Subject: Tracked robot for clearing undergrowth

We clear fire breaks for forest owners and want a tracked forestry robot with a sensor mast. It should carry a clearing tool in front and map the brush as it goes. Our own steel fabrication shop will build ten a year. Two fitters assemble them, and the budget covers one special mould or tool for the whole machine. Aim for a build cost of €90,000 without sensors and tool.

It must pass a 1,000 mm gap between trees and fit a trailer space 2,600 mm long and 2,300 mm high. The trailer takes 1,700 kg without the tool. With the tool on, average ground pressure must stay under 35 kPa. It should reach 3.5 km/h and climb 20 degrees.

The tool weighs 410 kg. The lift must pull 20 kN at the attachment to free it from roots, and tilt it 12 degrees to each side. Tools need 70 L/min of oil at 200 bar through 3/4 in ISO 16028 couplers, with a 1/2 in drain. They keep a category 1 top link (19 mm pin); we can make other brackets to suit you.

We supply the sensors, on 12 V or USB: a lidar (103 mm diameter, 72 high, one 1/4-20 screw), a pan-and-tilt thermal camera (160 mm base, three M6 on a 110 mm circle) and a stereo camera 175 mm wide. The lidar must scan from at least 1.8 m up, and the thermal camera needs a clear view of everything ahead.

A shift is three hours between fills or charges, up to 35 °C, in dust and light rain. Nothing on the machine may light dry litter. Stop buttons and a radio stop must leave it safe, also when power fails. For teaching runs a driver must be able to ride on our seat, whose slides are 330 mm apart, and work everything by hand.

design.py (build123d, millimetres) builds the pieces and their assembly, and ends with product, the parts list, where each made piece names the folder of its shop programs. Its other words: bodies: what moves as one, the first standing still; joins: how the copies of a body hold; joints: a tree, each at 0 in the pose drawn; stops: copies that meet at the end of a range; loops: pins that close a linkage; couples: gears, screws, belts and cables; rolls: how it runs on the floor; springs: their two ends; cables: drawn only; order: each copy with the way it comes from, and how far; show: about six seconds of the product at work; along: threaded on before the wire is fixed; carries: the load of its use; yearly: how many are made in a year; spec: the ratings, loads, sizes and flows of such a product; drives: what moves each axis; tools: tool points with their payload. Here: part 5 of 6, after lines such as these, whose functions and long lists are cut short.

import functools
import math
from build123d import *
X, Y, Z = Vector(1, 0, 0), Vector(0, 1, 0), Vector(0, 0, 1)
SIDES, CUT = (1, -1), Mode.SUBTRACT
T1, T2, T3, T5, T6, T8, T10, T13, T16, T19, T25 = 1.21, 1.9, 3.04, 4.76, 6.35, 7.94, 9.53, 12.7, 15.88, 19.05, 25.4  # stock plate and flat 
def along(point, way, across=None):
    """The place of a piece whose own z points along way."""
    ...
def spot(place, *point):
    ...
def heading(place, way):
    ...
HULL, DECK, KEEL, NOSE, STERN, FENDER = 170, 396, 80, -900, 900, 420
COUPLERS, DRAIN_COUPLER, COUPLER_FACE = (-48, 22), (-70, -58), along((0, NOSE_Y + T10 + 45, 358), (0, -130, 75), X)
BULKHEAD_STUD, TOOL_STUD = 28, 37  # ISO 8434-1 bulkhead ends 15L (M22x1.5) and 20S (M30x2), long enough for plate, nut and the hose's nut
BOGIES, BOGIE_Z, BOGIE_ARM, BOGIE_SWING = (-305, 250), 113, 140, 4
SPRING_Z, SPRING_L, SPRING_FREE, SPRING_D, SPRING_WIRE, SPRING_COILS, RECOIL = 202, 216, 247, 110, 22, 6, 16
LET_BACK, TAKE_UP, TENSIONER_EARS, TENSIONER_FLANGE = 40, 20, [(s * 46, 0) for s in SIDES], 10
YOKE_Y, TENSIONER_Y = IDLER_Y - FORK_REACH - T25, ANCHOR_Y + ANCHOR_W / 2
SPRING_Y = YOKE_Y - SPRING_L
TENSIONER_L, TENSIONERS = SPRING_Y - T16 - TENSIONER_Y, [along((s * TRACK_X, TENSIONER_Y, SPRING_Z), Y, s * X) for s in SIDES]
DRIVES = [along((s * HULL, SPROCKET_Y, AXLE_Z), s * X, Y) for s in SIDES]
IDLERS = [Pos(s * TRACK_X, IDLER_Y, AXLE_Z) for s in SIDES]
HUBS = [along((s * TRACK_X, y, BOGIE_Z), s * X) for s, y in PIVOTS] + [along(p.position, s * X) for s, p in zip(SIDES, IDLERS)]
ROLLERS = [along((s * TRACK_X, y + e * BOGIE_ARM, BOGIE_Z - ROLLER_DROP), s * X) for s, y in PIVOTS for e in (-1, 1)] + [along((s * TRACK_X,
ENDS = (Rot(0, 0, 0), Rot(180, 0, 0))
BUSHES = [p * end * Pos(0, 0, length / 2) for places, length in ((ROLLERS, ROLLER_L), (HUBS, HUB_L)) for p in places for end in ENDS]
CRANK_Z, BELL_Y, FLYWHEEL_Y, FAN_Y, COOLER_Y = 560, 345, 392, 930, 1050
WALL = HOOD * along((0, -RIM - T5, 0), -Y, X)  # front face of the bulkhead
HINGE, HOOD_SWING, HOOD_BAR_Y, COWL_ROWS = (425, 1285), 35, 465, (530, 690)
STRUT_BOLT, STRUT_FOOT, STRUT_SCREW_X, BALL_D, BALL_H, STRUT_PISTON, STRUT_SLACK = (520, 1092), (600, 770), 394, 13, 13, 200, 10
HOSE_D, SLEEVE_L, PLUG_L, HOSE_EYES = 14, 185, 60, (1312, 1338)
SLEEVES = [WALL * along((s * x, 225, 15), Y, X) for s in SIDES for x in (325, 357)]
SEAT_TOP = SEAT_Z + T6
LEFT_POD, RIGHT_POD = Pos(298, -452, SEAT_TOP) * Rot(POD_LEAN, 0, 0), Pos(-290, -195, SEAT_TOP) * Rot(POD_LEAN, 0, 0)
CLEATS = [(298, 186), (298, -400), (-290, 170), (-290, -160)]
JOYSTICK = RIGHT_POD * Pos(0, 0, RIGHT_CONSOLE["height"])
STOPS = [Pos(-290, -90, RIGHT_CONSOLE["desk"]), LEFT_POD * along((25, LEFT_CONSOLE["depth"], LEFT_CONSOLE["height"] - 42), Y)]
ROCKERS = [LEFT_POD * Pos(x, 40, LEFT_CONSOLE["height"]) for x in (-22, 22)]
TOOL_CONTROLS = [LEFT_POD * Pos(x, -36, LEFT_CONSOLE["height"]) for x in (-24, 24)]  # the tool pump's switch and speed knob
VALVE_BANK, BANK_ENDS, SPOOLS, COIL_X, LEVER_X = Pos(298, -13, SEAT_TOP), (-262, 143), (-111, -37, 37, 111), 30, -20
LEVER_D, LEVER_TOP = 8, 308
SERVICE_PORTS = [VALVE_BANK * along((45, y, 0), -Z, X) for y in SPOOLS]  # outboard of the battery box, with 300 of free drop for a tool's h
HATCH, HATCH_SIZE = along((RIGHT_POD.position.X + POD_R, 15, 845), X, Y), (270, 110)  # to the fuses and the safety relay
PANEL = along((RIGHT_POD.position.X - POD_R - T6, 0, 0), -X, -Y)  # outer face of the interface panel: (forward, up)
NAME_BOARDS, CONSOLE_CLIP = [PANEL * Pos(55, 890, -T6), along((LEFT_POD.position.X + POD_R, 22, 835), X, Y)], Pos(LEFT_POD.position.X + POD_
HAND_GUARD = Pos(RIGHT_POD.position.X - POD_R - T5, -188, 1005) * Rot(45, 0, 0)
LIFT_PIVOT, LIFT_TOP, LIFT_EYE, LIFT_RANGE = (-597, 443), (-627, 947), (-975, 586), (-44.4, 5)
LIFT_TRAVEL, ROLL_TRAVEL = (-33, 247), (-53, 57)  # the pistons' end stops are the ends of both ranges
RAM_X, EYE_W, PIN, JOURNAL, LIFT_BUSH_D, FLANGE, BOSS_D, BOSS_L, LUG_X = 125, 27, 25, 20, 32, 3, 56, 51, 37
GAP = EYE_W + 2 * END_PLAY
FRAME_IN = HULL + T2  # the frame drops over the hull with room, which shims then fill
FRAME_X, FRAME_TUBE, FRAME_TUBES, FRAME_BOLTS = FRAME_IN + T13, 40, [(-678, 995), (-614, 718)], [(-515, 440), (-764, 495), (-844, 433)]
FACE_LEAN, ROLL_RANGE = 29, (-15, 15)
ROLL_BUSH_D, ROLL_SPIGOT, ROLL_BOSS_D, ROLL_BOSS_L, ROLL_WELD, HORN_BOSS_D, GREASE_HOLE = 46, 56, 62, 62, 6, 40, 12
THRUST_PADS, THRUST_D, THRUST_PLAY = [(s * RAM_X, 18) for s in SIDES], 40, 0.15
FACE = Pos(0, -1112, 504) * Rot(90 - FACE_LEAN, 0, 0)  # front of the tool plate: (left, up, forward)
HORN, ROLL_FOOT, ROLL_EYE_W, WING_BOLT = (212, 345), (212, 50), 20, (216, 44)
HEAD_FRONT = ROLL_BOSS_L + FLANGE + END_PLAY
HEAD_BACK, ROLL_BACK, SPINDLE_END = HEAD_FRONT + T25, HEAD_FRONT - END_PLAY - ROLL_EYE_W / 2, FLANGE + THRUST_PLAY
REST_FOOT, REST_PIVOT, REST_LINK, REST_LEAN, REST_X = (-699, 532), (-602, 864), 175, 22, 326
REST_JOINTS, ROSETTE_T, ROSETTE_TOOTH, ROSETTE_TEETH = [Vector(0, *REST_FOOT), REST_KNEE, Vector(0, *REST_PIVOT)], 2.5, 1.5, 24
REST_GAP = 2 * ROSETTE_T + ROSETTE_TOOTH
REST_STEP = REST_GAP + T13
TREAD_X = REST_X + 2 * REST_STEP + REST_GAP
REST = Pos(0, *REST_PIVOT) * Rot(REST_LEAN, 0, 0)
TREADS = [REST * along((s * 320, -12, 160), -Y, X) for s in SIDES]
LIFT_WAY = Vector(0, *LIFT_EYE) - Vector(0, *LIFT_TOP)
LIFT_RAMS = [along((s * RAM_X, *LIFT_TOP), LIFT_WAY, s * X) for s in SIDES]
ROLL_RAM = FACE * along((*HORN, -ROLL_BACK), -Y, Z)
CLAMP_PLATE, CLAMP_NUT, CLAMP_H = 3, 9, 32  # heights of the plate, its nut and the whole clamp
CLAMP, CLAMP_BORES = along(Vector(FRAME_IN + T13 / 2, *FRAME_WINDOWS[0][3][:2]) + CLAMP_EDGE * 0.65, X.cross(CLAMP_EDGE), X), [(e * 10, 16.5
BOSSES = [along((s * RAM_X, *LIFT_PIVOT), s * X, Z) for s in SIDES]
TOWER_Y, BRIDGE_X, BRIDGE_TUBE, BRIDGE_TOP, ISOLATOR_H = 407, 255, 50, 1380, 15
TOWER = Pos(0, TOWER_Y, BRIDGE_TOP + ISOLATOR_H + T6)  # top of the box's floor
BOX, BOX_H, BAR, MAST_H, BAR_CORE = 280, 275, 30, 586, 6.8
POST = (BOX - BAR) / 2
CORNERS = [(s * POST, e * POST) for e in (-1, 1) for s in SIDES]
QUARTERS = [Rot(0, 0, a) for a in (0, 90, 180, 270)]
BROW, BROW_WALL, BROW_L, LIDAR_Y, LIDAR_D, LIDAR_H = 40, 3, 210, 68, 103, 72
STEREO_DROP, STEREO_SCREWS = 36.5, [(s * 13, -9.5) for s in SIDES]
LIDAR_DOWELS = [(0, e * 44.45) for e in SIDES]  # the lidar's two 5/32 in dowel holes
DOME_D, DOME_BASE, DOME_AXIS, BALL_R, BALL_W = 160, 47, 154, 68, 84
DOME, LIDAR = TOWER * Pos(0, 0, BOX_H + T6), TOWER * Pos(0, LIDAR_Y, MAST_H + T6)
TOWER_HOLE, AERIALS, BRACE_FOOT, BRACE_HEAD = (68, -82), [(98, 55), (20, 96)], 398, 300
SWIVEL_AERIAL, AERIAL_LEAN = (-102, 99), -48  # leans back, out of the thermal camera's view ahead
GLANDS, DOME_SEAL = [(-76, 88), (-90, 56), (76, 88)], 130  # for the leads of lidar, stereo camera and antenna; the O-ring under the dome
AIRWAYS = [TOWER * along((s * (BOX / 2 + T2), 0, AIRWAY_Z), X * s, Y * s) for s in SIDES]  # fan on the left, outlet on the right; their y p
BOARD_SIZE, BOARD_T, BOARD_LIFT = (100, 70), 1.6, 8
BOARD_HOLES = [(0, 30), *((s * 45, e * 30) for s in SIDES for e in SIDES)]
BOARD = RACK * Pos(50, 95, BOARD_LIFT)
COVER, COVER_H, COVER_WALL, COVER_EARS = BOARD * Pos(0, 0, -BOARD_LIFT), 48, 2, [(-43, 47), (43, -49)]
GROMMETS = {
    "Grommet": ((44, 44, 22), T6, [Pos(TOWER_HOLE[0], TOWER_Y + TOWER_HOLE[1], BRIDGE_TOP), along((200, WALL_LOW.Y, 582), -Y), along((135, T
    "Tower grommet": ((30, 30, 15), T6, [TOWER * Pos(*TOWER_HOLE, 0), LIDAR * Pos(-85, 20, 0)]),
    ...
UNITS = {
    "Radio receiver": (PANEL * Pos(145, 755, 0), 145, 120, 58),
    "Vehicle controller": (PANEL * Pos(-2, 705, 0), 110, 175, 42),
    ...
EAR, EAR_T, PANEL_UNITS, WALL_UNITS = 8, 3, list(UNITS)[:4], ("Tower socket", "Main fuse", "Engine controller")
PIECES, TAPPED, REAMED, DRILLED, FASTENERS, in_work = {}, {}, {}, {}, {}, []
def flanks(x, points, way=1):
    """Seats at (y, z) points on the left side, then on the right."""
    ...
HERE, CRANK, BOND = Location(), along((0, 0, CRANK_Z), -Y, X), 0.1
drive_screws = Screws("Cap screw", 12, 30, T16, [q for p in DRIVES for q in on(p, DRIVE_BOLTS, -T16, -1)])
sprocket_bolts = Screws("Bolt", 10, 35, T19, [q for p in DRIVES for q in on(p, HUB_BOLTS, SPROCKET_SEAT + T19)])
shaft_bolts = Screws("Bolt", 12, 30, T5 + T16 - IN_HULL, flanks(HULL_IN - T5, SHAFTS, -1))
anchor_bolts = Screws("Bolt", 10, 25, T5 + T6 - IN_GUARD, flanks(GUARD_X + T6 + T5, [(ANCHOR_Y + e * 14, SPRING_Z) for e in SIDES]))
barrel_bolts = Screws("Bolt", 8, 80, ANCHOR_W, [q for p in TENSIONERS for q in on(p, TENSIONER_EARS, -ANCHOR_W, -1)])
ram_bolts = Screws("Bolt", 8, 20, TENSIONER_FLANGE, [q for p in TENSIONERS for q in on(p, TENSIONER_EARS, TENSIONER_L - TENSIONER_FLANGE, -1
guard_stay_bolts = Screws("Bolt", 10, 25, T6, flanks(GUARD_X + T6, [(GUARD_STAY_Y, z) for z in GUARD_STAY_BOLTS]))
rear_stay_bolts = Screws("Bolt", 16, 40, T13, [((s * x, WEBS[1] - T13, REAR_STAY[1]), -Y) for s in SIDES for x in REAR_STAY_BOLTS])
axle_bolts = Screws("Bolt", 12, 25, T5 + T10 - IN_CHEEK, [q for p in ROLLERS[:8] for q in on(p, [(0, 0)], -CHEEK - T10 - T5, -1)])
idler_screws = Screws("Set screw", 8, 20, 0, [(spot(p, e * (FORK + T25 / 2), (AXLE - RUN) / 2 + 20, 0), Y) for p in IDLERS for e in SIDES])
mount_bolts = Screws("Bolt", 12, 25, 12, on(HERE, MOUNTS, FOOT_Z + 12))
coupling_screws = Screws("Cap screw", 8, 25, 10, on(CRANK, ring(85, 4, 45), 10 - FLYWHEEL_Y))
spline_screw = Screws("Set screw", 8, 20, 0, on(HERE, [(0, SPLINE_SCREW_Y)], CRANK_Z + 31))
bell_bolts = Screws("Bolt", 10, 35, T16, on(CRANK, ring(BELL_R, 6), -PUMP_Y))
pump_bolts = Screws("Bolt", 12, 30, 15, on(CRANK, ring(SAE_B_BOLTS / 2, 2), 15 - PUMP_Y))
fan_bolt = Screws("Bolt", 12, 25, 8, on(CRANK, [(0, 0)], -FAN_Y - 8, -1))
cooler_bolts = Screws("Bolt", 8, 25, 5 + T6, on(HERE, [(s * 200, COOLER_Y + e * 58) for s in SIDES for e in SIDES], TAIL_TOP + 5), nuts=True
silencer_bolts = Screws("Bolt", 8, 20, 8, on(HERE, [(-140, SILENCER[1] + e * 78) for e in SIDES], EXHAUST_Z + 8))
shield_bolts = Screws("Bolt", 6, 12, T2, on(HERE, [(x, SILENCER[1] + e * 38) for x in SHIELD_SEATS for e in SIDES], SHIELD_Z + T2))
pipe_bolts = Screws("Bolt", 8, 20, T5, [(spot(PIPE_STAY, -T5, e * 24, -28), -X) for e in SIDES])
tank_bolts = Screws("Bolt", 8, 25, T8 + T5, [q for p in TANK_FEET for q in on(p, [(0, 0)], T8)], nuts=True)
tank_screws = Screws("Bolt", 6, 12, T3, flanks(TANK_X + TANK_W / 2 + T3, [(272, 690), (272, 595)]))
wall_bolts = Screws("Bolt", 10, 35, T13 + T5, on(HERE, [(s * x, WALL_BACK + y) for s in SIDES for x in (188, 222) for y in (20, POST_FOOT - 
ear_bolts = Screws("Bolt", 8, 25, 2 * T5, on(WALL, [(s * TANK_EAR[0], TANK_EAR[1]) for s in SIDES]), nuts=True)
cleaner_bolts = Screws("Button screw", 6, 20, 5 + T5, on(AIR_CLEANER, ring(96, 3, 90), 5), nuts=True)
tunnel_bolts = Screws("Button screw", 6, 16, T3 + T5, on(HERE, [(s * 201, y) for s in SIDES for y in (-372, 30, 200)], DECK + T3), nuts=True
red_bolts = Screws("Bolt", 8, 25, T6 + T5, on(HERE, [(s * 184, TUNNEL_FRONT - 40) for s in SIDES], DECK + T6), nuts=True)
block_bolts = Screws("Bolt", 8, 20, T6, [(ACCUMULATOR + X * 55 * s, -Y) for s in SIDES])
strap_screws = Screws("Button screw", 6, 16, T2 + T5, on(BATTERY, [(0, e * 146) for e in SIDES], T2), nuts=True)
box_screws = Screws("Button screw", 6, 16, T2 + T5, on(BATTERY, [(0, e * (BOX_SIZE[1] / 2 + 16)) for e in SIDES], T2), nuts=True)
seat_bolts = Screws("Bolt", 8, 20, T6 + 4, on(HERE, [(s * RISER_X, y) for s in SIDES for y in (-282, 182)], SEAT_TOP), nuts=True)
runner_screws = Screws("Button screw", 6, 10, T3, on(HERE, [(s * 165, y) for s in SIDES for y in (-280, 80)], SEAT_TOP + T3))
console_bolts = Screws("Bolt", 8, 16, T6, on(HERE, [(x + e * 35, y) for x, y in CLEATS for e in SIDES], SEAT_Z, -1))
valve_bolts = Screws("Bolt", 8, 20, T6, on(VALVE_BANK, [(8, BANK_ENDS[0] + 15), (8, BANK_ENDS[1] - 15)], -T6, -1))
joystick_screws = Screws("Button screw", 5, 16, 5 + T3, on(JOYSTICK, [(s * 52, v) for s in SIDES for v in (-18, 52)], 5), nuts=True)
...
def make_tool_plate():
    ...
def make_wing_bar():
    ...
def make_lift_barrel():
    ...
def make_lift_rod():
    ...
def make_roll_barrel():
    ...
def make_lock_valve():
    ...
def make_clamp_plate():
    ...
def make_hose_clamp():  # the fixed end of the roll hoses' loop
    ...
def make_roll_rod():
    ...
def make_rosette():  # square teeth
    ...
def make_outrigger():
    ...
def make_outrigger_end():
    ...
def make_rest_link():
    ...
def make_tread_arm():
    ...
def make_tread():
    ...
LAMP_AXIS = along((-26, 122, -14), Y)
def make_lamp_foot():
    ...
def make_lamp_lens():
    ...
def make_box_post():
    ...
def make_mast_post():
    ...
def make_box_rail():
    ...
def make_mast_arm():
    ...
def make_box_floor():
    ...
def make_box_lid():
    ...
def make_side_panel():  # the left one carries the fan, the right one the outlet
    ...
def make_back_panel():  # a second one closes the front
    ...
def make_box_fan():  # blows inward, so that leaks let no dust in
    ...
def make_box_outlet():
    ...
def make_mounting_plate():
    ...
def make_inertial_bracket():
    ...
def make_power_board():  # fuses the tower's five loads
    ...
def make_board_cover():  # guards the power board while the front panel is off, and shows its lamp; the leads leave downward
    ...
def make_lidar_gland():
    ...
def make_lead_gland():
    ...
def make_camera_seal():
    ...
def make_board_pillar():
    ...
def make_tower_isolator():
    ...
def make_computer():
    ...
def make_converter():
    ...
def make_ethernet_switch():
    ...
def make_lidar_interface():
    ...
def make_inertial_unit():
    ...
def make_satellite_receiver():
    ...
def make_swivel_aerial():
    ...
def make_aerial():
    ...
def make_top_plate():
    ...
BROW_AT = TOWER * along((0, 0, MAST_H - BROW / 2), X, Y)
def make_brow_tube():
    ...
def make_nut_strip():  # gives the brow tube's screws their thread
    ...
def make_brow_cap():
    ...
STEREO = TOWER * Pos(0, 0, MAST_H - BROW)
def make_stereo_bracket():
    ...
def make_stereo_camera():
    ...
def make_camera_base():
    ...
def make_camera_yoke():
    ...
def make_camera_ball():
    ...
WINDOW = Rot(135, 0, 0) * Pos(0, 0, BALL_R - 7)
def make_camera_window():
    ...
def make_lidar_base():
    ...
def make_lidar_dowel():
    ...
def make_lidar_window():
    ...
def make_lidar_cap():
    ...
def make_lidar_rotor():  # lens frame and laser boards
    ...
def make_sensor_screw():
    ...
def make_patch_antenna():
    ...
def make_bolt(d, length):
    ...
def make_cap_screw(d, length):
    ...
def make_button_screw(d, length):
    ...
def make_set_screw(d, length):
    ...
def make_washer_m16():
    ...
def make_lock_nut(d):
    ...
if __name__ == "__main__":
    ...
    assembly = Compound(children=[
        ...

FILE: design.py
        along((STAY_X - T3, *STAY_HEAD), -X) * make_weld_nut_m8(),  # Weld nut M8-1
        *[along(p - w * f.grip, -w) * make_weld_nut_m6() for f in (panel_screws, hatch_screws, blank_screws) for p, w in f.seats],  # Weld nut M6
        HATCH * make_fuse_hatch(),  # Fuse hatch-1
        HERE * make_left_console_lid(),  # Left console lid-1
        HERE * make_right_console_wall(),  # Right console wall-1
        HERE * make_right_console_lid(),  # Right console lid-1
        *[Pos(x, y, SEAT_TOP) * make_console_cleat() for x, y in CLEATS],  # Console cleat
        Pos(STAY_X, 0, 0) * make_console_stay(),  # Console stay-1
        JOYSTICK * make_joystick(),  # Joystick-1
        *[p * make_rocker_switch() for p in ROCKERS],  # Rocker switch
        TOOL_CONTROLS[0] * make_tool_switch(),  # Tool switch-1
        TOOL_CONTROLS[1] * make_speed_knob(),  # Speed knob-1
        VALVE_BANK * make_valve_bank(),  # Valve bank-1
        *[VALVE_BANK * Pos(LEVER_X, y, LEVER_TOP) * make_lever_grip() for y in SPOOLS],  # Lever grip
        *[p * make_service_coupler() for p in SERVICE_PORTS],  # Service coupler
        SERVICE_PORTS[0] * make_red_cap(),  # Red cap-1
        SERVICE_PORTS[1] * make_black_cap(),  # Black cap-1
        SERVICE_PORTS[2] * make_blue_cap(),  # Blue cap-1
        SERVICE_PORTS[3] * make_green_cap(),  # Green cap-1
        PANEL * make_interface_panel(),  # Interface panel-1
        *[p * make_name_board() for p in NAME_BOARDS],  # Name board
        HAND_GUARD * make_hand_guard(),  # Hand guard-1
        CONSOLE_CLIP * make_console_clip(),  # Console clip-1
        UNITS["Radio receiver"][0] * make_radio_receiver(),  # Radio receiver-1
        UNITS["Radio receiver"][0] * along((UNITS["Radio receiver"][1] / 2, 0, 22), X) * make_radio_key(),  # Radio key-1
        UNITS["Vehicle controller"][0] * make_vehicle_controller(),  # Vehicle controller-1
        UNITS["CAN interface"][0] * make_can_interface(),  # CAN interface-1
        UNITS["Brake valve"][0] * make_brake_valve(),  # Brake valve-1
        UNITS["Fuse box"][0] * make_fuse_box(),  # Fuse box-1
        UNITS["Main fuse"][0] * make_main_fuse(),  # Main fuse-1
        UNITS["Engine controller"][0] * make_engine_controller(),  # Engine controller-1
        UNITS["Safety relay"][0] * make_safety_relay(),  # Safety relay-1
        UNITS["Tower socket"][0] * make_tower_socket(),  # Tower socket-1
        *[p * make_grommet() for p in GROMMETS["Grommet"][2]],  # Grommet
        *[p * make_tower_grommet() for p in GROMMETS["Tower grommet"][2]],  # Tower grommet
        *[p * make_battery_grommet() for p in GROMMETS["Battery grommet"][2]],  # Battery grommet
        *[p * make_hose_grommet() for p in GROMMETS["Hose grommet"][2]],  # Hose grommet
        *[p * make_console_grommet() for p in GROMMETS["Console grommet"][2]],  # Console grommet
        *[p * make_harness_grommet() for p in GROMMETS["Harness grommet"][2]],  # Harness grommet
        *[p * make_tunnel_edging() for p in GROMMETS["Tunnel edging"][2]],  # Tunnel edging
        *[p * make_web_edging() for p in GROMMETS["Web edging"][2]],  # Web edging
        *[Pos(x, 0, 0) * make_frame_plate() for x in (FRAME_IN, -FRAME_X)],  # Frame plate
        *[Pos(x, 0, 0) * make_frame_shim() for x in (HULL, -FRAME_IN)],  # Frame shim
        *[along((0, *p), X, (0, 1, 1)) * make_frame_tube() for p in FRAME_TUBES],  # Frame tube
        *[Pos(s * LUG_X, 0, 0) * make_top_link_lug() for s in SIDES],  # Top link lug
        *[along((-FRAME_X, *p), X) * make_lift_shaft() for p in (LIFT_PIVOT, LIFT_TOP)],  # Lift shaft
        *[along(p, w) * make_middle_spacer() for p, w in flanks(LUG_X + T10 / 2, [LIFT_TOP])],  # Middle spacer
        *[along(p, w) * make_eye_spacer() for p, w in flanks(RAM_X + GAP / 2, [LIFT_TOP])],  # Eye spacer
        *[Pos(s * (RAM_X + e * (GAP + T10) / 2), 0, 0) * make_lift_arm() for s in SIDES for e in SIDES],  # Lift arm
        *[p * make_arm_boss() for p in BOSSES],  # Arm boss
        *[b * end * Pos(0, 0, BOSS_L / 2) * make_lift_bush() for b in BOSSES for end in ENDS],  # Lift bush
        *[p * make_roll_bush() for p in (FACE, FACE * Pos(0, 0, -ROLL_BOSS_L) * Rot(0, 180, 0))],  # Roll bush
        FACE * Pos(0, 0, -HEAD_BACK) * make_lift_head(),  # Lift head-1
        *[FACE * Pos(*p, -HEAD_FRONT) * make_pad_shim() for p in THRUST_PADS],  # Pad shim
        *[FACE * Pos(*p, T2 - HEAD_FRONT) * make_thrust_pad() for p in THRUST_PADS],  # Thrust pad
        FACE * Pos(*ROLL_FOOT, -HEAD_BACK) * make_roll_foot_pin(),  # Roll foot pin-1
        *[along(p, w) * make_eye_pin() for p, w in flanks(RAM_X - GAP / 2 - T10, [LIFT_EYE])],  # Eye pin
        FACE * Pos(*HORN, 0) * ENDS[1] * make_horn_pin(),  # Horn pin-1
        FACE * Pos(*HORN, 0) * ENDS[1] * make_horn_boss(),  # Horn boss-1
        FACE * ENDS[1] * make_roll_spindle(),  # Roll spindle-1
        FACE * Pos(0, 0, SPINDLE_END) * make_roll_washer(),  # Roll washer-1
        FACE * make_roll_boss(),  # Roll boss-1
        FACE * make_tool_plate(),  # Tool plate-1
        FACE * Pos(0, 0, -T19) * make_wing_bar(),  # Wing bar-1
        *[p * make_lift_barrel() for p in LIFT_RAMS],  # Lift barrel
        *[p * Pos(0, 0, LIFT_WAY.length) * make_lift_rod() for p in LIFT_RAMS],  # Lift rod
        ROLL_RAM * make_roll_barrel(),  # Roll barrel-1
        ROLL_RAM * make_lock_valve(),  # Lock valve-1
        CLAMP * make_clamp_plate(),  # Clamp plate-1
        CLAMP * make_hose_clamp(),  # Hose clamp-1
        ROLL_RAM * Pos(0, 0, HORN[1] - ROLL_FOOT[1]) * make_roll_rod(),  # Roll rod-1
        *[along(p, w, Y) * make_outrigger() for p, w in flanks(FRAME_X, [REST_FOOT])],  # Outrigger
        *[along(p, w, Y) * make_outrigger_end() for p, w in flanks(REST_X - T19, [REST_FOOT])],  # Outrigger end
        *[along(a + X * s * (REST_X + k * REST_STEP - T13 / 2), X, b - a) * make_rest_link() for s in SIDES for k, (a, b) in enumerate(zip(REST_JOINTS, REST_JOINTS[1:]), 1)],  # Rest link
        *[along(p + X * s * (REST_X + k * REST_STEP + REST_GAP / 2), X * s) * end * Pos(0, 0, -REST_GAP / 2) * make_rosette() for s in SIDES for k, p in enumerate(REST_JOINTS) for end in ENDS],  # Rosette
        *[Pos(s * (TREAD_X + T10 / 2), 0, 0) * REST * make_tread_arm() for s in SIDES],  # Tread arm
        *[p * make_tread() for p in TREADS],  # Tread
        TREADS[1] * make_lamp_foot(),  # Lamp foot-1
        TREADS[1] * LAMP_AXIS * Pos(0, 0, 44) * make_lamp_lens(),  # Lamp lens-1
        *[TOWER * Pos(*p, 0) * make_box_post() for p in CORNERS[:2]],  # Box post
        *[TOWER * Pos(*p, 0) * make_mast_post() for p in CORNERS[2:]],  # Mast post
        *[TOWER * q * along((0, -POST, z), X, Z) * make_box_rail() for q, z in [*((q, z) for z in (BAR / 2, BOX_H - BAR / 2) for q in QUARTERS), (QUARTERS[2], MAST_H - BAR / 2)]],  # Box rail
        *[TOWER * along((s * POST, BROW / 2, MAST_H - BAR / 2), Y, Z) * make_mast_arm() for s in SIDES],  # Mast arm
        TOWER * make_box_floor(),  # Box floor-1
        DOME * make_box_lid(),  # Box lid-1
        *[TOWER * Pos(x, 0, 0) * make_side_panel() for x in (BOX / 2, -BOX / 2 - T2)],  # Side panel
        *[TOWER * q * make_back_panel() for q in QUARTERS[::2]],  # Back panel
        AIRWAYS[0] * make_box_fan(),  # Box fan-1
        AIRWAYS[1] * make_box_outlet(),  # Box outlet-1
        TOWER * make_mounting_plate(),  # Mounting plate-1
        TOWER * make_inertial_bracket(),  # Inertial bracket-1
        BOARD * make_power_board(),  # Power board-1
        COVER * make_board_cover(),  # Board cover-1
        DOME * Pos(*GLANDS[0], 0) * make_lidar_gland(),  # Lidar gland-1
        *[DOME * Pos(*p, 0) * make_lead_gland() for p in GLANDS[1:]],  # Lead gland
        DOME * Pos(0, 0, 1.15) * make_camera_seal(),  # Camera seal-1
        *[BOARD * Pos(*p, -BOARD_LIFT) * make_board_pillar() for p in BOARD_HOLES],  # Board pillar
        *[Pos(x, TOWER_Y + y, BRIDGE_TOP) * make_tower_isolator() for x, y in CORNERS],  # Tower isolator
        UNITS["Computer"][0] * make_computer(),  # Computer-1
        UNITS["Converter"][0] * make_converter(),  # Converter-1
        UNITS["Ethernet switch"][0] * make_ethernet_switch(),  # Ethernet switch-1
        UNITS["Lidar interface"][0] * make_lidar_interface(),  # Lidar interface-1
        UNITS["Inertial unit"][0] * make_inertial_unit(),  # Inertial unit-1
        UNITS["Satellite receiver"][0] * make_satellite_receiver(),  # Satellite receiver-1
        *[DOME * Pos(*p, 0) * make_aerial() for p in AERIALS],  # Aerial
        DOME * Pos(*SWIVEL_AERIAL, 0) * Rot(0, 0, -8) * make_swivel_aerial(),  # Swivel aerial-1
        TOWER * Pos(0, 0, MAST_H) * make_top_plate(),  # Top plate-1
        BROW_AT * make_brow_tube(),  # Brow tube-1
        *[TOWER * Pos(0, 0, MAST_H - z) * make_nut_strip() for z in (BROW_WALL + T5, BROW - BROW_WALL)],  # Nut strip
        *[BROW_AT * end * Pos(0, 0, BROW_L / 2) * make_brow_cap() for end in ENDS],  # Brow cap
        STEREO * make_stereo_bracket(),  # Stereo bracket-1
        STEREO * Pos(0, 30, -15) * make_stereo_camera(),  # Stereo camera-1
        DOME * make_camera_base(),  # Camera base-1
        DOME * make_camera_yoke(),  # Camera yoke-1
        DOME * Pos(0, 0, DOME_AXIS) * make_camera_ball(),  # Camera ball-1
        DOME * Pos(0, 0, DOME_AXIS) * WINDOW * make_camera_window(),  # Camera window-1
        LIDAR * make_lidar_base(),  # Lidar base-1
        *[LIDAR * Pos(*p, 0) * make_lidar_dowel() for p in LIDAR_DOWELS],  # Lidar dowel
        LIDAR * Pos(0, 0, 18) * make_lidar_window(),  # Lidar window-1
        LIDAR * make_lidar_cap(),  # Lidar cap-1
        LIDAR * make_lidar_rotor(),  # Lidar rotor-1
        *[p * ENDS[1] * make_sensor_screw() for p in (LIDAR * Pos(0, 0, -T6), STEREO * Pos(0, 17, -STEREO_DROP))],  # Sensor screw
        LIDAR * Pos(0, 0, LIDAR_H) * make_patch_antenna(),  # Patch antenna-1
        *[p * make_bolt(10, 25) for p in FASTENERS["Bolt M10x25"]],  # Bolt M10x25
        *[p * make_bolt(10, 35) for p in FASTENERS["Bolt M10x35"]],  # Bolt M10x35
        *[p * make_bolt(10, 45) for p in FASTENERS["Bolt M10x45"]],  # Bolt M10x45
        *[p * make_bolt(12, 25) for p in FASTENERS["Bolt M12x25"]],  # Bolt M12x25
        *[p * make_bolt(12, 30) for p in FASTENERS["Bolt M12x30"]],  # Bolt M12x30
        *[p * make_bolt(16, 35) for p in FASTENERS["Bolt M16x35"]],  # Bolt M16x35
        *[p * make_bolt(16, 40) for p in FASTENERS["Bolt M16x40"]],  # Bolt M16x40
        *[p * make_bolt(16, 55) for p in FASTENERS["Bolt M16x55"]],  # Bolt M16x55
        *[p * make_bolt(6, 10) for p in FASTENERS["Bolt M6x10"]],  # Bolt M6x10
        *[p * make_bolt(6, 12) for p in FASTENERS["Bolt M6x12"]],  # Bolt M6x12
        *[p * make_bolt(6, 16) for p in FASTENERS["Bolt M6x16"]],  # Bolt M6x16
        *[p * make_bolt(6, 30) for p in FASTENERS["Bolt M6x30"]],  # Bolt M6x30
        *[p * make_bolt(8, 16) for p in FASTENERS["Bolt M8x16"]],  # Bolt M8x16
        *[p * make_bolt(8, 20) for p in FASTENERS["Bolt M8x20"]],  # Bolt M8x20
        *[p * make_bolt(8, 25) for p in FASTENERS["Bolt M8x25"]],  # Bolt M8x25
        *[p * make_bolt(8, 80) for p in FASTENERS["Bolt M8x80"]],  # Bolt M8x80
        *[p * make_button_screw(3, 6) for p in FASTENERS["Button screw M3x6"]],  # Button screw M3x6
        *[p * make_button_screw(4, 10) for p in FASTENERS["Button screw M4x10"]],  # Button screw M4x10
        *[p * make_button_screw(5, 10) for p in FASTENERS["Button screw M5x10"]],  # Button screw M5x10
        *[p * make_button_screw(5, 12) for p in FASTENERS["Button screw M5x12"]],  # Button screw M5x12
        *[p * make_button_screw(5, 16) for p in FASTENERS["Button screw M5x16"]],  # Button screw M5x16
        *[p * make_button_screw(5, 25) for p in FASTENERS["Button screw M5x25"]],  # Button screw M5x25
        *[p * make_button_screw(5, 30) for p in FASTENERS["Button screw M5x30"]],  # Button screw M5x30
        *[p * make_button_screw(6, 10) for p in FASTENERS["Button screw M6x10"]],  # Button screw M6x10
        *[p * make_button_screw(6, 12) for p in FASTENERS["Button screw M6x12"]],  # Button screw M6x12
        *[p * make_button_screw(6, 16) for p in FASTENERS["Button screw M6x16"]],  # Button screw M6x16
        *[p * make_button_screw(6, 20) for p in FASTENERS["Button screw M6x20"]],  # Button screw M6x20
        *[p * make_button_screw(8, 20) for p in FASTENERS["Button screw M8x20"]],  # Button screw M8x20
        *[p * make_button_screw(8, 40) for p in FASTENERS["Button screw M8x40"]],  # Button screw M8x40
        *[p * make_cap_screw(12, 30) for p in FASTENERS["Cap screw M12x30"]],  # Cap screw M12x30
        *[p * make_cap_screw(5, 45) for p in FASTENERS["Cap screw M5x45"]],  # Cap screw M5x45
        *[p * make_cap_screw(6, 40) for p in FASTENERS["Cap screw M6x40"]],  # Cap screw M6x40
        *[p * make_cap_screw(8, 12) for p in FASTENERS["Cap screw M8x12"]],  # Cap screw M8x12
        *[p * make_cap_screw(8, 25) for p in FASTENERS["Cap screw M8x25"]],  # Cap screw M8x25
        *[p * make_lock_nut(10) for p in FASTENERS["Lock nut M10"]],  # Lock nut M10
        *[p * make_lock_nut(16) for p in FASTENERS["Lock nut M16"]],  # Lock nut M16
        *[p * make_lock_nut(5) for p in FASTENERS["Lock nut M5"]],  # Lock nut M5
        *[p * make_lock_nut(6) for p in FASTENERS["Lock nut M6"]],  # Lock nut M6
        *[p * make_lock_nut(8) for p in FASTENERS["Lock nut M8"]],  # Lock nut M8
        *[p * make_set_screw(8, 20) for p in FASTENERS["Set screw M8x20"]],  # Set screw M8x20
        *[p * make_washer_m16() for p in WASHERS],  # Washer M16
    ])


def n(name, *numbers):
    """Names of copies."""
    return [f"{name}-{k}" for k in numbers or (1,)]


def pair(name, k):
    return n(name, 2 * k - 1, 2 * k)

def trio(name, k):
    return n(name, 3 * k - 2, 3 * k - 1, 3 * k)


def joined(how, host, *copies):
    return [[copy, host, how] for copy in copies]


def put(copies, way, travel=400):
    return [{"put": [copies] if isinstance(copies, str) else copies, "from": Vector(way).normalized(), "travel": travel}]


def each(copies, way, travel=400):
    return [step for copy in copies for step in put(copy, way, travel)]


def group(name, start, *steps):
    return [{"group": name, "steps": [{"put": [start] if isinstance(start, str) else start}, *sum(steps, [])]}]


def fit(screws, which=slice(None), beyond=None, behind=None):
    """Steps that drive screws home, those of one direction together, and then their nuts. beyond, behind: the further way of screws and nuts that lie inside."""
    ways = {}
    for k in range(len(screws.seats))[which]:
        ways.setdefault(tuple(round(c, 6) for c in screws.seats[k][1]), []).append(k)
    steps = []
    for names, travel, further in ((screws.names, screws.length + 2, beyond), (screws.nuts, screws.grip - screws.length - 2, behind)):
        for way, ks in ways.items() if names else ():
            copies, move = [names[k] for k in ks], Vector(way) * travel
            steps += [{"put": copies, "path": [move, *further]}] if further else put(copies, move, abs(travel))
    return steps


def through_fenders(screws):
    """Their nuts come in from the side, between fender and track."""
    left = sum(p.X > 0 for p, _ in screws.seats)
    return [step for s, which in zip(SIDES, (first(left), slice(left, None))) for step in fit(screws, which, behind=[Z * -16, X * 400 * s])]


def share(k, count):
    return slice((k - 1) * count, k * count)


def hinge(name, parent, at, axis, **more):
    return {"name": name, "type": "hinge", "on": parent, "moves": name, "at": at, "axis": axis, **more}


def slide(name, parent, at, axis, travel, **more):
    return {"name": name, "type": "slide", "on": parent, "moves": name, "at": at, "axis": axis, "range": travel, **more}


def unit(*names):
    return [step for name in names for step in put(f"{name}-1", heading(UNITS[name][0], Z), 60) + fit(unit_screws[name])]


def seated(name, *numbers):
    """Presses grommets into their holes."""
    return [step for k in numbers for step in put(f"{name}-{k}", heading(GROMMETS[name][2][k - 1], Z), GROMMETS[name][1] + 4)]


def bushed(k, out):
    """Presses the k-th pair of bushes in, and lays their seals."""
    return [step for name in ("Bush", "Oil seal") for copy, way in zip(pair(name, k), (out, -out)) for step in put(copy, way, 40)]


HANDS = [(1, 1, "left"), (2, -1, "right")]
AHEAD, FACING = heading(WALL, Z), heading(FACE, Z)
bodies, joins, joints, stops, loops, couples, springs, drives = {"frame": []}, [], [], [], [], [], [], []

# Hull
order = [{"put": ["Belly-1"]}, *put("Hull side-1", X), *put("Hull side-2", -X), *put(n("Hull web", 1, 2), Z), *put("Coupler plate-1", Z), *put("Tail wall-1", Y), *put("Tail floor-1", Y)]
order += put(n("Cooler stand", 1, 2), Z) + put("Tail skirt-1", Z)
joins += joined("weld", "Belly-1", "Coupler plate-1") + joined("weld", "Tail floor-1", "Tail wall-1", "Tail skirt-1", *n("Cooler stand", 1, 2)) + joined("weld", "Left fender-1", "Stay lug-1", "Battery inner side-1")
for k, s, hand in HANDS:
    fender_name = f"{hand.title()} fender-1"
    joins += joined("weld", f"Hull side-{k}", "Belly-1", "Tail wall-1", *n("Hull web", 1, 2), *n("Engine bearer", 1, 2), "Pump bearer-1", *pair("Guide rail", k), f"Spring anchor-{k}", f"Guard stay-{k}", fender_name) + joined("weld", fender_name, f"Fender lip-{k}")
    order += put(pair("Guide rail", k), X * s) + each([f"Spring anchor-{k}", f"Guard stay-{k}", fender_name, f"Fender lip-{k}"], X * s)
order += put([*n("Engine bearer", 1, 2), "Pump bearer-1", "Stay lug-1", "Battery inner side-1"], Z) + seated("Battery grommet", 1, 2)

# Running gear. A 30 cc motor at 320 bar gives 153 N m, and 2900 N m after the 22:1 gearing; 57 of a pump's 73 L/min give 4.1 km/h
for k, s, hand in HANDS:
    out, sprocket, track, guard = X * s, f"{hand} sprocket", f"Track-{k}", f"{hand.title()} side plate-1"
    bodies[sprocket] = [f"Drive hub-{k}", f"Drive cap-{k}", f"Sprocket-{k}", *sprocket_bolts.names[share(k, 8)]]
    bodies[f"{hand} motor"] = [f"Drive rotor-{k}"]
    joints += [hinge(name, "frame", DRIVES[k - 1].position, X) for name in (sprocket, f"{hand} motor")]
    couples.append({"follows": f"{hand} motor", "drive": sprocket, "ratio": -22, "between": [f"Drive rotor-{k}", f"Drive hub-{k}"], "unit": True})
    drives.append({"joint": sprocket, "by": [f"Drive case-{k}", f"Drive rotor-{k}"], "rated": 1900, "peak": 2900, "speed": 470, "brake": True})
    order += put([f"Drive {part}-{k}" for part in ("case", "rotor", "hub", "cap")], out) + fit(drive_screws, share(k, 6), [out * -135, Vector(0, 100, 450)]) + put(f"Sprocket-{k}", out) + fit(sprocket_bolts, share(k, 8)) + put(f"Speed sensor-{k}", Y, 60)

    tension, recoil, idler, centre = f"{hand} tension", f"{hand} recoil", f"{hand} idler", IDLERS[k - 1].position
    cylinder, backing = [f"Tensioner barrel-{k}", f"Tensioner ram-{k}"], [f"Guide gusset-{k}", f"Rear stay-{k}", f"Guide rail-{4 + k}"]
    bodies[tension] = [cylinder[1], f"Spring seat-{k}", f"Spring guide-{k}", *ram_bolts.names[share(k, 2)]]
    bodies[recoil] = [f"Idler yoke-{k}", *pair("Idler slider", k), f"Idler axle-{k}", f"Grease nipple-{8 + k}", *idler_screws.names[share(k, 2)], f"Tension rod-{k}", f"Washer M16-{k}", stop_nuts[k - 1], yoke_nuts[k - 1]]
    bodies[idler] = [f"Idler-{k}", f"Hub-{4 + k}", *pair("Bush", 14 + k), *pair("Oil seal", 14 + k)]
    joins += joined("weld", f"Idler yoke-{k}", *pair("Idler slider", k)) + joined("weld", f"Hub-{4 + k}", f"Idler-{k}") + joined("press", f"Hub-{4 + k}", *pair("Bush", 14 + k))
    joins += joined("weld", f"Spring seat-{k}", f"Spring guide-{k}") + joined("weld", guard, *backing) + joined("weld", *backing[:2])
    joints += [slide(tension, "frame", TENSIONERS[k - 1].position, -Y, [0, LET_BACK], holds_by=cylinder)]  # at 0 a new track is taut; the rest of the stroke is for its wear
    joints += [slide(recoil, tension, centre, -Y, [0, RECOIL]), hinge(idler, recoil, centre, X)]
    stops += [{"joint": recoil, "at": 0, "between": [f"Washer M16-{k}", f"Spring seat-{k}"]}, {"joint": recoil, "at": RECOIL, "between": [f"Idler yoke-{k}", f"Spring guide-{k}"]}]
    springs.append({"copy": f"Recoil spring-{k}", "from": [tension, (centre.X, SPRING_Y, SPRING_Z)], "to": [recoil, (centre.X, YOKE_Y, SPRING_Z)]})
    couples.append({"follows": idler, "drive": sprocket, "between": [f"Idler-{k}", f"Sprocket-{k}"], "belt": track})
    order += group(idler, f"Hub-{4 + k}", put(f"Idler-{k}", out), bushed(14 + k, out)) + group(f"{hand} seat", f"Spring seat-{k}", put(f"Spring guide-{k}", Y))
    order += group(recoil, f"Idler yoke-{k}", put(f"Idler slider-{2 * k - 1}", X), put(f"Idler slider-{2 * k}", -X), each([f"Tension rod-{k}", yoke_nuts[k - 1]], -Y), put(f"@{idler}", Y),
                   each([f"Idler axle-{k}", f"Grease nipple-{8 + k}"], out), fit(idler_screws, share(k, 2)), each([f"Recoil spring-{k}", f"@{hand} seat", f"Washer M16-{k}", stop_nuts[k - 1]], -Y),
                   put(cylinder, -Y), fit(ram_bolts, share(k, 2), [Z * 200]))
    order += put(f"@{recoil}", out) + fit(barrel_bolts, share(k, 2), [out * 400])

    order += put([*n("Bogie spacer", 4 * k - 2, 4 * k), f"Roller spacer-{2 * k}"], out)
    for r in (*range(4 * k - 3, 4 * k + 1), 8 + k):
        bodies[f"roller {r}"] = [f"Roller-{r}", *pair("Bush", r), *pair("Oil seal", r)]
        joins += joined("press", f"Roller-{r}", *pair("Bush", r))
        couples.append({"follows": f"roller {r}", "drive": sprocket, "between": [f"Roller-{r}", f"Sprocket-{k}"], "belt": track})
        order += group(f"roller {r}", f"Roller-{r}", bushed(r, out))
    for b in (2 * k - 1, 2 * k):
        bogie, washers = f"bogie {b}", n("End washer", 12 + 2 * b, 13 + 2 * b)
        bodies[bogie] = [f"Hub-{b}", f"Inner cheek-{b}", f"Outer cheek-{b}", *pair("Bush", 10 + b), *pair("Oil seal", 10 + b), *pair("Roller axle", b), *pair("Grease nipple", b), *washers, *axle_bolts.names[share(b, 2)]]
        joins += joined("weld", f"Hub-{b}", f"Inner cheek-{b}", f"Outer cheek-{b}") + joined("press", f"Hub-{b}", *pair("Bush", 10 + b))
        joints += [hinge(bogie, "frame", HUBS[b - 1].position, X, range=[-BOGIE_SWING, BOGIE_SWING], holds_by="load"), *(hinge(f"roller {r}", bogie, ROLLERS[r - 1].position, X) for r in (2 * b - 1, 2 * b))]
        stops += [{"joint": bogie, "at": e * BOGIE_SWING, "between": [f"Roller axle-{2 * b}", guard]} for e in SIDES]
        order += group(bogie, f"Hub-{b}", put(f"Inner cheek-{b}", -out), put(f"Outer cheek-{b}", out), bushed(10 + b, out), each([f"@roller {2 * b - 1}", f"@roller {2 * b}"], -Z),
                       put(pair("Roller axle", b), out), put(pair("Grease nipple", b), out), put(washers, -out), fit(axle_bolts, share(b, 2))) + put(f"@{bogie}", -Z)
    joints.append(hinge(f"roller {8 + k}", "frame", ROLLERS[7 + k].position, X))
    order += put(f"@roller {8 + k}", out) + put([*n("Bogie spacer", 4 * k - 3, 4 * k - 1), f"Roller spacer-{2 * k - 1}"], out)
    from_inside = [out * -37, Y * -70, Z * 450]
    order += put(trio("Cross shaft", k), out) + [{"put": trio("End washer", 7 + k), "path": from_inside}] + fit(shaft_bolts, share(k, 3), from_inside)
    order.append({"put": [track], "in_place": "wound"})  # the endless track is levered on from the side with the tensioner let back
    order += group(f"{hand} guard", guard, each(backing, -out)) + put(f"@{hand} guard", out) + put([*trio("End washer", k), f"Anchor cap-{k}"], out) + put(trio("Grease bolt", k), out)
    order += fit(anchor_bolts, share(k, 2)) + fit(guard_stay_bolts, share(k, 2)) + fit(rear_stay_bolts, share(k, 2), [Z * 450])
joins += [[f"Oil seal-{k}", f"Bush-{k}", "press"] for k in range(1, len(BUSHES) + 1)]
for fitting, nut in (("Drain coupler-1", "Bulkhead nut-1"), ("Pressure coupler-1", "Coupler nut-1"), ("Return coupler-1", "Coupler nut-2")):
    order += put(fitting, heading(COUPLER_FACE, Z), 150) + [{"put": [nut], "path": [heading(COUPLER_FACE, -Z) * TOOL_STUD, Y * 80, Z * 400]}]

# Power train
bodies["crank"] = ["Crankshaft-1", "Coupling-1", "Pump shaft-1", "Fan-1", *coupling_screws.names, *spline_screw.names, *fan_bolt.names]
joints.append(hinge("crank", "frame", (0, FLYWHEEL_Y, CRANK_Z), Y))
drives.append({"joint": "crank", "by": ["Engine-1", "Crankshaft-1"], "rated": 132, "peak": 160, "speed": 15600})  # the engine controller governs its speed
joins += joined("press", "Engine-1", *n("Bell dowel", 1, 2)) + joined("clamp", "Silencer-1", "Tail pipe-1") + joined("glue", "Cooler-1", "Cooler collar-1")
order += put(n("Engine mount", 1, 2, 3, 4, 5), Z) + seated("Web edging", 1)
order += group("power pack", ["Engine-1", "Crankshaft-1"], put("Coupling-1", -Y), fit(coupling_screws), put(n("Bell dowel", 1, 2), -Y), put("Pump plate-1", -Y), fit(bell_bolts), put(["Pump stack-1", "Pump shaft-1"], -Y), fit(pump_bolts), fit(spline_screw), put("Fan-1", Y), fit(fan_bolt),
               put("Silencer-1", Z), fit(silencer_bolts), put("Heat shield-1", Z), fit(shield_bolts), put("Pipe stay-1", -X), fit(pipe_bolts), put("Tail pipe-1", -Z, 700), [{"put": ["Pipe lagging-1"], "in_place": "wound"}])
order += put("@power pack", Z, 600) + fit(mount_bolts) + [{"put": ["Cooler-1"], "path": [Y * 45, Z * 900]}]
order += [step for k, s, _ in HANDS for step in fit(cooler_bolts, share(k, 2), *[[X * 45 * s, Z * 800]] * 2)] + put("Cooler collar-1", Y)

# Tanks
joins += joined("weld", "Fuel tank top-1", "Filler-1")
for k, s, hand in HANDS:
    top, walls = ("Fuel tank top-1", "Oil tank top-1")[k - 1], (("Tank inner side-1", "Oil tank inner side-1")[k - 1], f"Tank outer side-{k}")
    inside = [*(n("Tank outlet", 1, 2), ["Suction elbow-1", *n("Tank outlet", 3, 4, 5)])[k - 1], f"Tank foot-{2 * k}"]
    joins += joined("weld", top, f"Tank floor-{k}", *walls, f"Latch base-{k}", f"Tank ear-{k}") + joined("weld", f"Tank floor-{k}", *walls, f"Tank foot-{2 * k - 1}", f"Drain socket-{k}") + joined("weld", walls[0], *inside)
    bodies[f"{hand} latch"] = [f"Latch lever-{k}", f"Latch grip-{k}"]
    joints.append(hinge(f"{hand} latch", "frame", LATCHES[k - 1].position, Y * s, range=[0, 60], holds_by=[f"Latch lever-{k}", f"Latch base-{k}"]))
    bosses = (["Gauge boss-1"] if s > 0 else n("Tank boss", 5, 6)) + pair("Tank boss", 3 + k)
    joins += joined("weld", top, *bosses) + joined("weld", walls[1], *pair("Tank boss", k))
    order += group(f"{hand} tank side", walls[1], put(pair("Tank boss", k), X * -s))
    fittings = each(["Filler-1", "Fuel gauge-1"], Z) if s > 0 else put("Return filter-1", Z) + fit(filter_screws)
    order += group(f"{hand} tank", top, put(bosses, -Z), put(f"Tank floor-{k}", X * s), put(walls[0], X * -s), put(f"@{hand} tank side", X * s),
                   put(inside, X * -s), put(f"Tank foot-{2 * k - 1}", -Y), put(f"Tank ear-{k}", Z), each([f"Drain socket-{k}", f"Drain plug-{k}"], -Z),
                   put([f"Latch {part}-{k}" for part in ("base", "lever", "grip")], Z), fittings, fit(tank_screws, share(k, 2)))
    order.append({"put": [f"@{hand} tank"], "path": [Z * 20, X * 400 * s]})
    order += [step for foot, way in ((2 * k - 1, X * 400 * s), (2 * k, Z * 400)) for step in fit(tank_bolts, share(foot, 1), [way, X * 400 * s], [Z * -16, X * 400 * s])]

# Bulkhead
joins += joined("weld", "Bulkhead-1", "Bulkhead rim-1", "Hinge beam-1") + joined("weld", "Hinge beam-1", *n("Hinge lug", 1, 2), *n("Hinge cheek", 1, 2), *n("Bridge leg", 1, 2))
joins += joined("weld", "Bridge beam-1", *n("Bridge leg", 1, 2), "Bridge plate-1") + joined("glue", "Bulkhead rim-1", "Hood seal-1")
posts, feet, ribs = (n(name, 1, 2) for name in ("Bulkhead post", "Post foot", "Bulkhead rib"))
joins += joined("weld", "Bulkhead-1", *posts, *feet, *ribs, "Bulkhead rail-1", "Bulkhead header-1") + joined("weld", "Bulkhead rail-1", *posts, *ribs) + joined("weld", "Bulkhead header-1", *ribs, "Hinge beam-1")
joins += [[*copies, "weld"] for copies in zip(posts, feet)]
order += group("bulkhead", "Bulkhead-1", each(["Bulkhead header-1", "Bulkhead rail-1", *ribs, *posts], -AHEAD), put(feet, Y), put("Hinge beam-1", Y), put("Bulkhead rim-1", -AHEAD), put("Hinge lug-1", X), put("Hinge lug-2", -X),
               put(n("Hinge cheek", 1, 2), Z), put(n("Bridge leg", 1, 2), Z), each(["Bridge beam-1", "Bridge plate-1"], Z), put(n("Hinge spacer", 1, 2), Z), fit(tie_bolts),
               put("Hood seal-1", -AHEAD, 10), put(["Air cleaner-1", "Cleaner catch-1"], AHEAD), fit(cleaner_bolts), unit(*WALL_UNITS), put("Tower brace-1", -Y), fit(brace_bolt), fit(brace_screw), put("Isolator switch-1", -Y), put("Ring nut-3", Y),
               seated("Grommet", 1, 2))
order += put("@bulkhead", Z, 800)
for k, (seat, _) in enumerate(wall_bolts.seats[::2], 1):
    out = X * math.copysign(1, seat.X)
    order += fit(wall_bolts, share(k, 2), [Z * 80, Y * 140, out * (235 - abs(seat.X)) + Y * 80, Z * 350, out * 500], [Z * -16, out * 400])
order += fit(ear_bolts, behind=[Z * 100, Y * 300, Z * 500])

# Hood. Shut, two gas springs of 250 N on arms of 46 mm give 23 N m against its 40 N m, so it stays down; open, 200 N on 192 mm give 77 N m against 55
bodies["hood"] = ["Hood-1", "Hood bar-1", *n("Hood rib", 1, 2, 3, 4), "Cowl-1", *n("Cowl washer", 1, 2, 3, 4), *n("Grille", 1, 2), *n("Keeper plate", 1, 2, 3, 4), *n("Keeper collar", 1, 2, 3, 4), *n("Ball stud", 1, 2), *strut_nuts]
hem_strips = ["Left hem strip-1", "Right hem strip-1"]
bodies["hood"] += hem_strips + [name for f in (bar_screws, cowl_screws, keepers) for name in f.names]
joins += joined("glue", "Hood-1", *n("Hood rib", 1, 2, 3, 4), *n("Grille", 1, 2), *n("Keeper plate", 1, 2), *hem_strips)
joints.append(hinge("hood", "frame", (0, *HINGE), X, range=[0, HOOD_SWING], after={"left latch": 60, "right latch": 60}, holds_by=["Strut rod-1", "Strut barrel-1"]))
linings = []
for k, s, hand in HANDS:
    way, stay = STRUT_SEATS[k - 1][1], f"{hand} strut rod"
    bodies.update({stay: [f"Strut rod-{k}"], f"{hand} strut": [f"Strut barrel-{k}"]})
    joins += joined("glue", f"Grille-{k}", f"Keeper plate-{2 + k}")
    joints += [hinge(stay, "frame", STRUT_FEET[k - 1].position, X), slide(f"{hand} strut", stay, STRUT_FEET[k - 1].position, STRUT_WAY.normalized(), [-STRUT_SLACK, STRUT_STROKE])]  # the foot is a ball too
    loops.append({"between": [f"{hand} strut", "hood"], "at": STRUT_HEADS[k - 1].position, "axis": X, "type": "ball"})
    order += group(f"{hand} strut", [f"Strut barrel-{k}", f"Strut rod-{k}", *n("Ball stud", k, 2 + k)], each([f"Strut lug-{k}", lug_nuts[k - 1]], X * -s))
    linings += put([f"Grille-{k}", f"Keeper plate-{k}"], -way, 200) + each([f"Keeper plate-{2 + k}", f"@{hand} strut"], -way, 100) + put([*n("Keeper collar", k, 2 + k), hem_strips[k - 1]], way) + put(strut_nuts[k - 1], way)
order += group("hood", "Hood-1", put(n("Hood rib", 1, 2, 3, 4), -Z), linings, put("Hood bar-1", Z), fit(bar_screws), put("Cowl-1", Z), put(n("Cowl washer", 1, 2, 3, 4), Z), fit(cowl_screws))
order += [{"put": ["@hood"], "path": [Y * 200, Z * 120, Y * 140, Z * 1000]}] + fit(keepers) + put("Hinge screw-1", X) + put("Hinge screw-2", -X) + fit(lug_screws)
for k, place in enumerate(SLEEVES, 1):
    bodies[f"spare hose {k}"] = [f"Hose sleeve-{k}", f"Hose plug-{k}"]
    joints.append({**hinge(f"spare hose {k}", "frame", spot(place, 0, 0, SLEEVE_L + 70), heading(place, Z), slack=True), "type": "ball"})  # it dangles on its hose
    order += put(bodies[f"spare hose {k}"], AHEAD)

# Tunnel, battery and consoles
joins += joined("weld", "Tunnel-1", *n("Seat riser", 1, 2)) + joined("weld", "Battery cover-1", "Battery outer side-1")
joins += joined("weld", "Left console wall-1", "Left console lid-1", "Weld nut M8-1", *n("Weld nut M6", 6, 7), *n("Console cleat", 1, 2))
joins += joined("weld", "Right console wall-1", "Right console lid-1", "Hand guard-1", *n("Weld nut M6", 1, 2, 3, 4, 5), *n("Console cleat", 3, 4))
joins += joined("glue", "Left fender-1", "Battery tray-1") + joined("clamp", "Battery-1", *n("Terminal clamp", 1, 2)) + joined("snap", "Left console lid-1", *n("Rocker switch", 1, 2))
joins += joined("glue", "Right console wall-1", "Name board-1") + joined("glue", "Left console wall-1", "Name board-2", "Console clip-1")
order += group("red plate", "Red plate-1", put("Safety block-1", Y), fit(block_bolts), put("Accumulator-1", -Y), seated("Grommet", 3)) + put("@red plate", Z) + through_fenders(red_bolts)
order += group("tunnel", "Tunnel-1", put(n("Seat riser", 1, 2), Z), seated("Tunnel edging", 1, 2)) + [{"put": ["@tunnel"], "path": [Z * 180, Z * 800 - Y * 400]}] + through_fenders(tunnel_bolts)
order += each(["Battery tray-1", "Battery-1", "Battery strap-1", *n("Terminal clamp", 1, 2)], Z) + through_fenders(strap_screws)
order += group("battery box", "Battery cover-1", put("Battery outer side-1", X)) + put("@battery box", X) + through_fenders(box_screws)


def stop_button(k):
    return put(f"Stop button-{k}", heading(STOPS[k - 1], Z), 60) + [{"put": [f"Ring nut-{k}"], "path": [heading(STOPS[k - 1], -Z) * 75, Z * -450]}]


order += group("left console", "Left console wall-1", each([*n("Weld nut M6", 6, 7), "Weld nut M8-1"], Y), put("Left console lid-1", heading(LEFT_POD, Z), 500), put(n("Console cleat", 1, 2), -Z), stop_button(2), put(n("Rocker switch", 1, 2), heading(LEFT_POD, Z)),
               put(["Tool switch-1", "Speed knob-1"], heading(LEFT_POD, Z), 60), put(n("Ring nut", 4, 5), heading(LEFT_POD, -Z), 500),
               fit(blank_screws), put(["Name board-2", "Console clip-1"], X))
order += group("right console", "Right console wall-1", put(n("Weld nut M6", 1, 2, 3, 4, 5), Z), put("Right console lid-1", heading(RIGHT_POD, Z), 500), put(n("Console cleat", 3, 4), -Z), put("Hand guard-1", -X), stop_button(1), put("Joystick-1", heading(JOYSTICK, Z)),
               fit(joystick_screws, behind=[heading(JOYSTICK, -Z) * 200, Y * 15, heading(JOYSTICK, -Z) * 300]), put("Name board-1", -X), put("Fuse hatch-1", X), fit(hatch_screws))
caps = [f"{colour} cap-1" for colour in ("Red", "Black", "Blue", "Green")]
joins += joined("press", "Valve bank-1", *n("Lever grip", 1, 2, 3, 4)) + [[f"Service coupler-{k}", cap, "press"] for k, cap in enumerate(caps, 1)]
order += group("valves", "Valve bank-1", put(n("Lever grip", 1, 2, 3, 4), Z), put(n("Service coupler", 1, 2, 3, 4), -Z))
order += group("seat", "Seat plate-1", seated("Hose grommet", 1), seated("Console grommet", 1), seated("Harness grommet", 1),
               put(n("Seat runner", 1, 2), Z), fit(runner_screws), put("@valves", Z), fit(valve_bolts), put(caps, -Z), unit("Fuse box", "Safety relay"), each(["@left console", "@right console"], Z), fit(console_bolts), fit(steady_bolts))
order += put("@seat", (0, -1, 2), 900) + fit(seat_bolts) + put("Console stay-1", X) + fit(stay_bolts) + put("Interface panel-1", -X) + fit(panel_screws) + unit(*PANEL_UNITS[1:])
order += put(["Radio receiver-1", "Radio key-1"], -X) + fit(unit_screws["Radio receiver"])

# Tool lift. At 160 bar the two 50/25 cylinders pull 47 kN on an arm of 0.255 m or more, and the 40/20 one pulls 15 kN on 0.183 m or more.
# A tool brings its own hinged shoes, which clamp round the wings, and a top link. The brakes of both drives are the cylinders' load-holding valves
bodies["lift"] = [*n("Lift arm", 1, 2, 3, 4), *n("Arm boss", 1, 2), *n("Lift bush", 1, 2, 3, 4), "Lift head-1", "Roll foot pin-1", *n("Eye pin", 1, 2), *n("End washer", 11, 12), "Roll spindle-1", "Roll washer-1", *foot_screw.names, *eye_bolts.names, *roll_bolt.names]
bodies["lift"] += [*n("Pad shim", 1, 2), *n("Thrust pad", 1, 2), *thrust_screws.names, *n("Grease nipple", 11, 12)]
bodies["tool roll"] = ["Tool plate-1", "Roll boss-1", *n("Roll bush", 1, 2), "Wing bar-1", *n("Washer M16", 3, 4), "Horn boss-1", "Horn pin-1", "End washer-13", "Grease nipple-13", *wing_bolts.names, *horn_bolt.names]
bodies.update({"roll barrel": ["Roll barrel-1", "Lock valve-1", *lock_screws.names], "roll rod": ["Roll rod-1"]})
joints += [hinge("lift", "frame", (0, *LIFT_PIVOT), -X, range=LIFT_RANGE), hinge("tool roll", "lift", FACE.position, FACING, range=ROLL_RANGE)]
joints += [hinge("roll barrel", "tool roll", ROLL_RAM.position, FACING), slide("roll rod", "roll barrel", ROLL_RAM.position, heading(ROLL_RAM, Z), ROLL_TRAVEL)]
loops.append({"between": ["roll rod", "lift"], "at": spot(FACE, *ROLL_FOOT, -ROLL_BACK), "axis": FACING})
drives += [{"joint": "lift", "by": ["Lift barrel-1", "Lift rod-1"], "rated": 9000, "peak": 12000, "speed": 12, "brake": True}, {"joint": "tool roll", "by": ["Roll barrel-1", "Roll rod-1"], "rated": 2300, "peak": 2750, "speed": 10, "brake": True}]
joins += joined("weld", "Lift head-1", "Roll spindle-1", *n("Lift arm", 1, 2, 3, 4)) + joined("weld", "Frame plate-1", "Clamp plate-1")
joins += joined("weld", "Tool plate-1", "Roll boss-1", "Horn boss-1") + joined("press", "Roll boss-1", *n("Roll bush", 1, 2))
for k, s, hand in HANDS:
    bodies.update({f"{hand} barrel": [f"Lift barrel-{k}"], f"{hand} rod": [f"Lift rod-{k}"]})
    joints += [hinge(f"{hand} barrel", "frame", LIFT_RAMS[k - 1].position, X), slide(f"{hand} rod", f"{hand} barrel", LIFT_RAMS[k - 1].position, LIFT_WAY.normalized(), LIFT_TRAVEL)]
    loops.append({"between": [f"{hand} rod", "lift"], "at": (s * RAM_X, *LIFT_EYE), "axis": X})
    joins += joined("weld", f"Frame tube-{k}", *n("Frame plate", 1, 2), *n("Top link lug", 1, 2)) + joined("weld", f"Outrigger-{k}", f"Frame plate-{k}", f"Outrigger end-{k}")
    joins += joined("weld", f"Arm boss-{k}", *pair("Lift arm", k)) + joined("press", f"Arm boss-{k}", *pair("Lift bush", k)) + joined("weld", f"Tread-{k}", f"Tread arm-{k}")
order += group("lift frame", "Top link lug-1", put(n("Frame tube", 1, 2), X), put("Top link lug-2", -X), *(each([f"Frame plate-{k}", f"Outrigger-{k}", f"Outrigger end-{k}", f"Rosette-{6 * k - 5}"], X * s) for k, s, _ in HANDS),
               put("Clamp plate-1", X), [{"put": ["Hose clamp-1"], "path": [heading(CLAMP, Z) * CLAMP_NUT, X * 300]}], fit(clamp_bolt, beyond=[X * 300]))
order += group("lift", "Lift head-1", each(["Roll spindle-1", *n("Lift arm", 2, 4, 1, 3)], -FACING), put("Arm boss-1", X), put("Arm boss-2", -X), put(n("Lift bush", 1, 4), X, 30), put(n("Lift bush", 2, 3), -X, 30),
               put(n("Grease nipple", 11, 12), Z), put(n("Pad shim", 1, 2), FACING), put(n("Thrust pad", 1, 2), FACING), fit(thrust_screws))
order += put("@lift", (0, -1, 2)) + put("@lift frame", (0, -1, 2), 900) + [{"put": n("Frame shim", 1, 2), "path": [Z * 155, Y * -800]}]
order += put(n("Washer M16", 5, 6, 7), X, 20) + put(n("Washer M16", 8, 9, 10), -X, 20) + fit(frame_bolts) + put("Lift shaft-1", X, 500)
for k, s, _ in HANDS:
    order += put([f"Lift barrel-{k}", f"Lift rod-{k}"], -LIFT_WAY, 620) + put(f"Eye pin-{k}", X * s, 50) + put(f"End washer-{10 + k}", X * -s, 30)
order += put([*n("Middle spacer", 1, 2), *n("Eye spacer", 1, 2)], Y, 60) + put("Lift shaft-2", -X, 500) + put(n("End washer", 7, 8), X, 20) + put(n("End washer", 9, 10), -X, 20) + fit(lift_bolts) + fit(eye_bolts)
order += put(["Roll barrel-1", "Roll rod-1"], FACING) + put("Roll foot pin-1", FACING) + fit(foot_screw) + put("Lock valve-1", X) + fit(lock_screws)
order += group("tool bar", "Tool plate-1", put(["Roll boss-1", "Horn boss-1"], -FACING), put(["Roll bush-2", "Wing bar-1"], -FACING), put(["Roll bush-1", *n("Washer M16", 3, 4)], FACING), fit(wing_bolts), put("Grease nipple-13", heading(FACE, Y)))
order += each(["@tool bar", "Roll washer-1"], FACING) + fit(roll_bolt) + put("Horn pin-1", -FACING, 65) + put("End washer-13", FACING) + fit(horn_bolt)
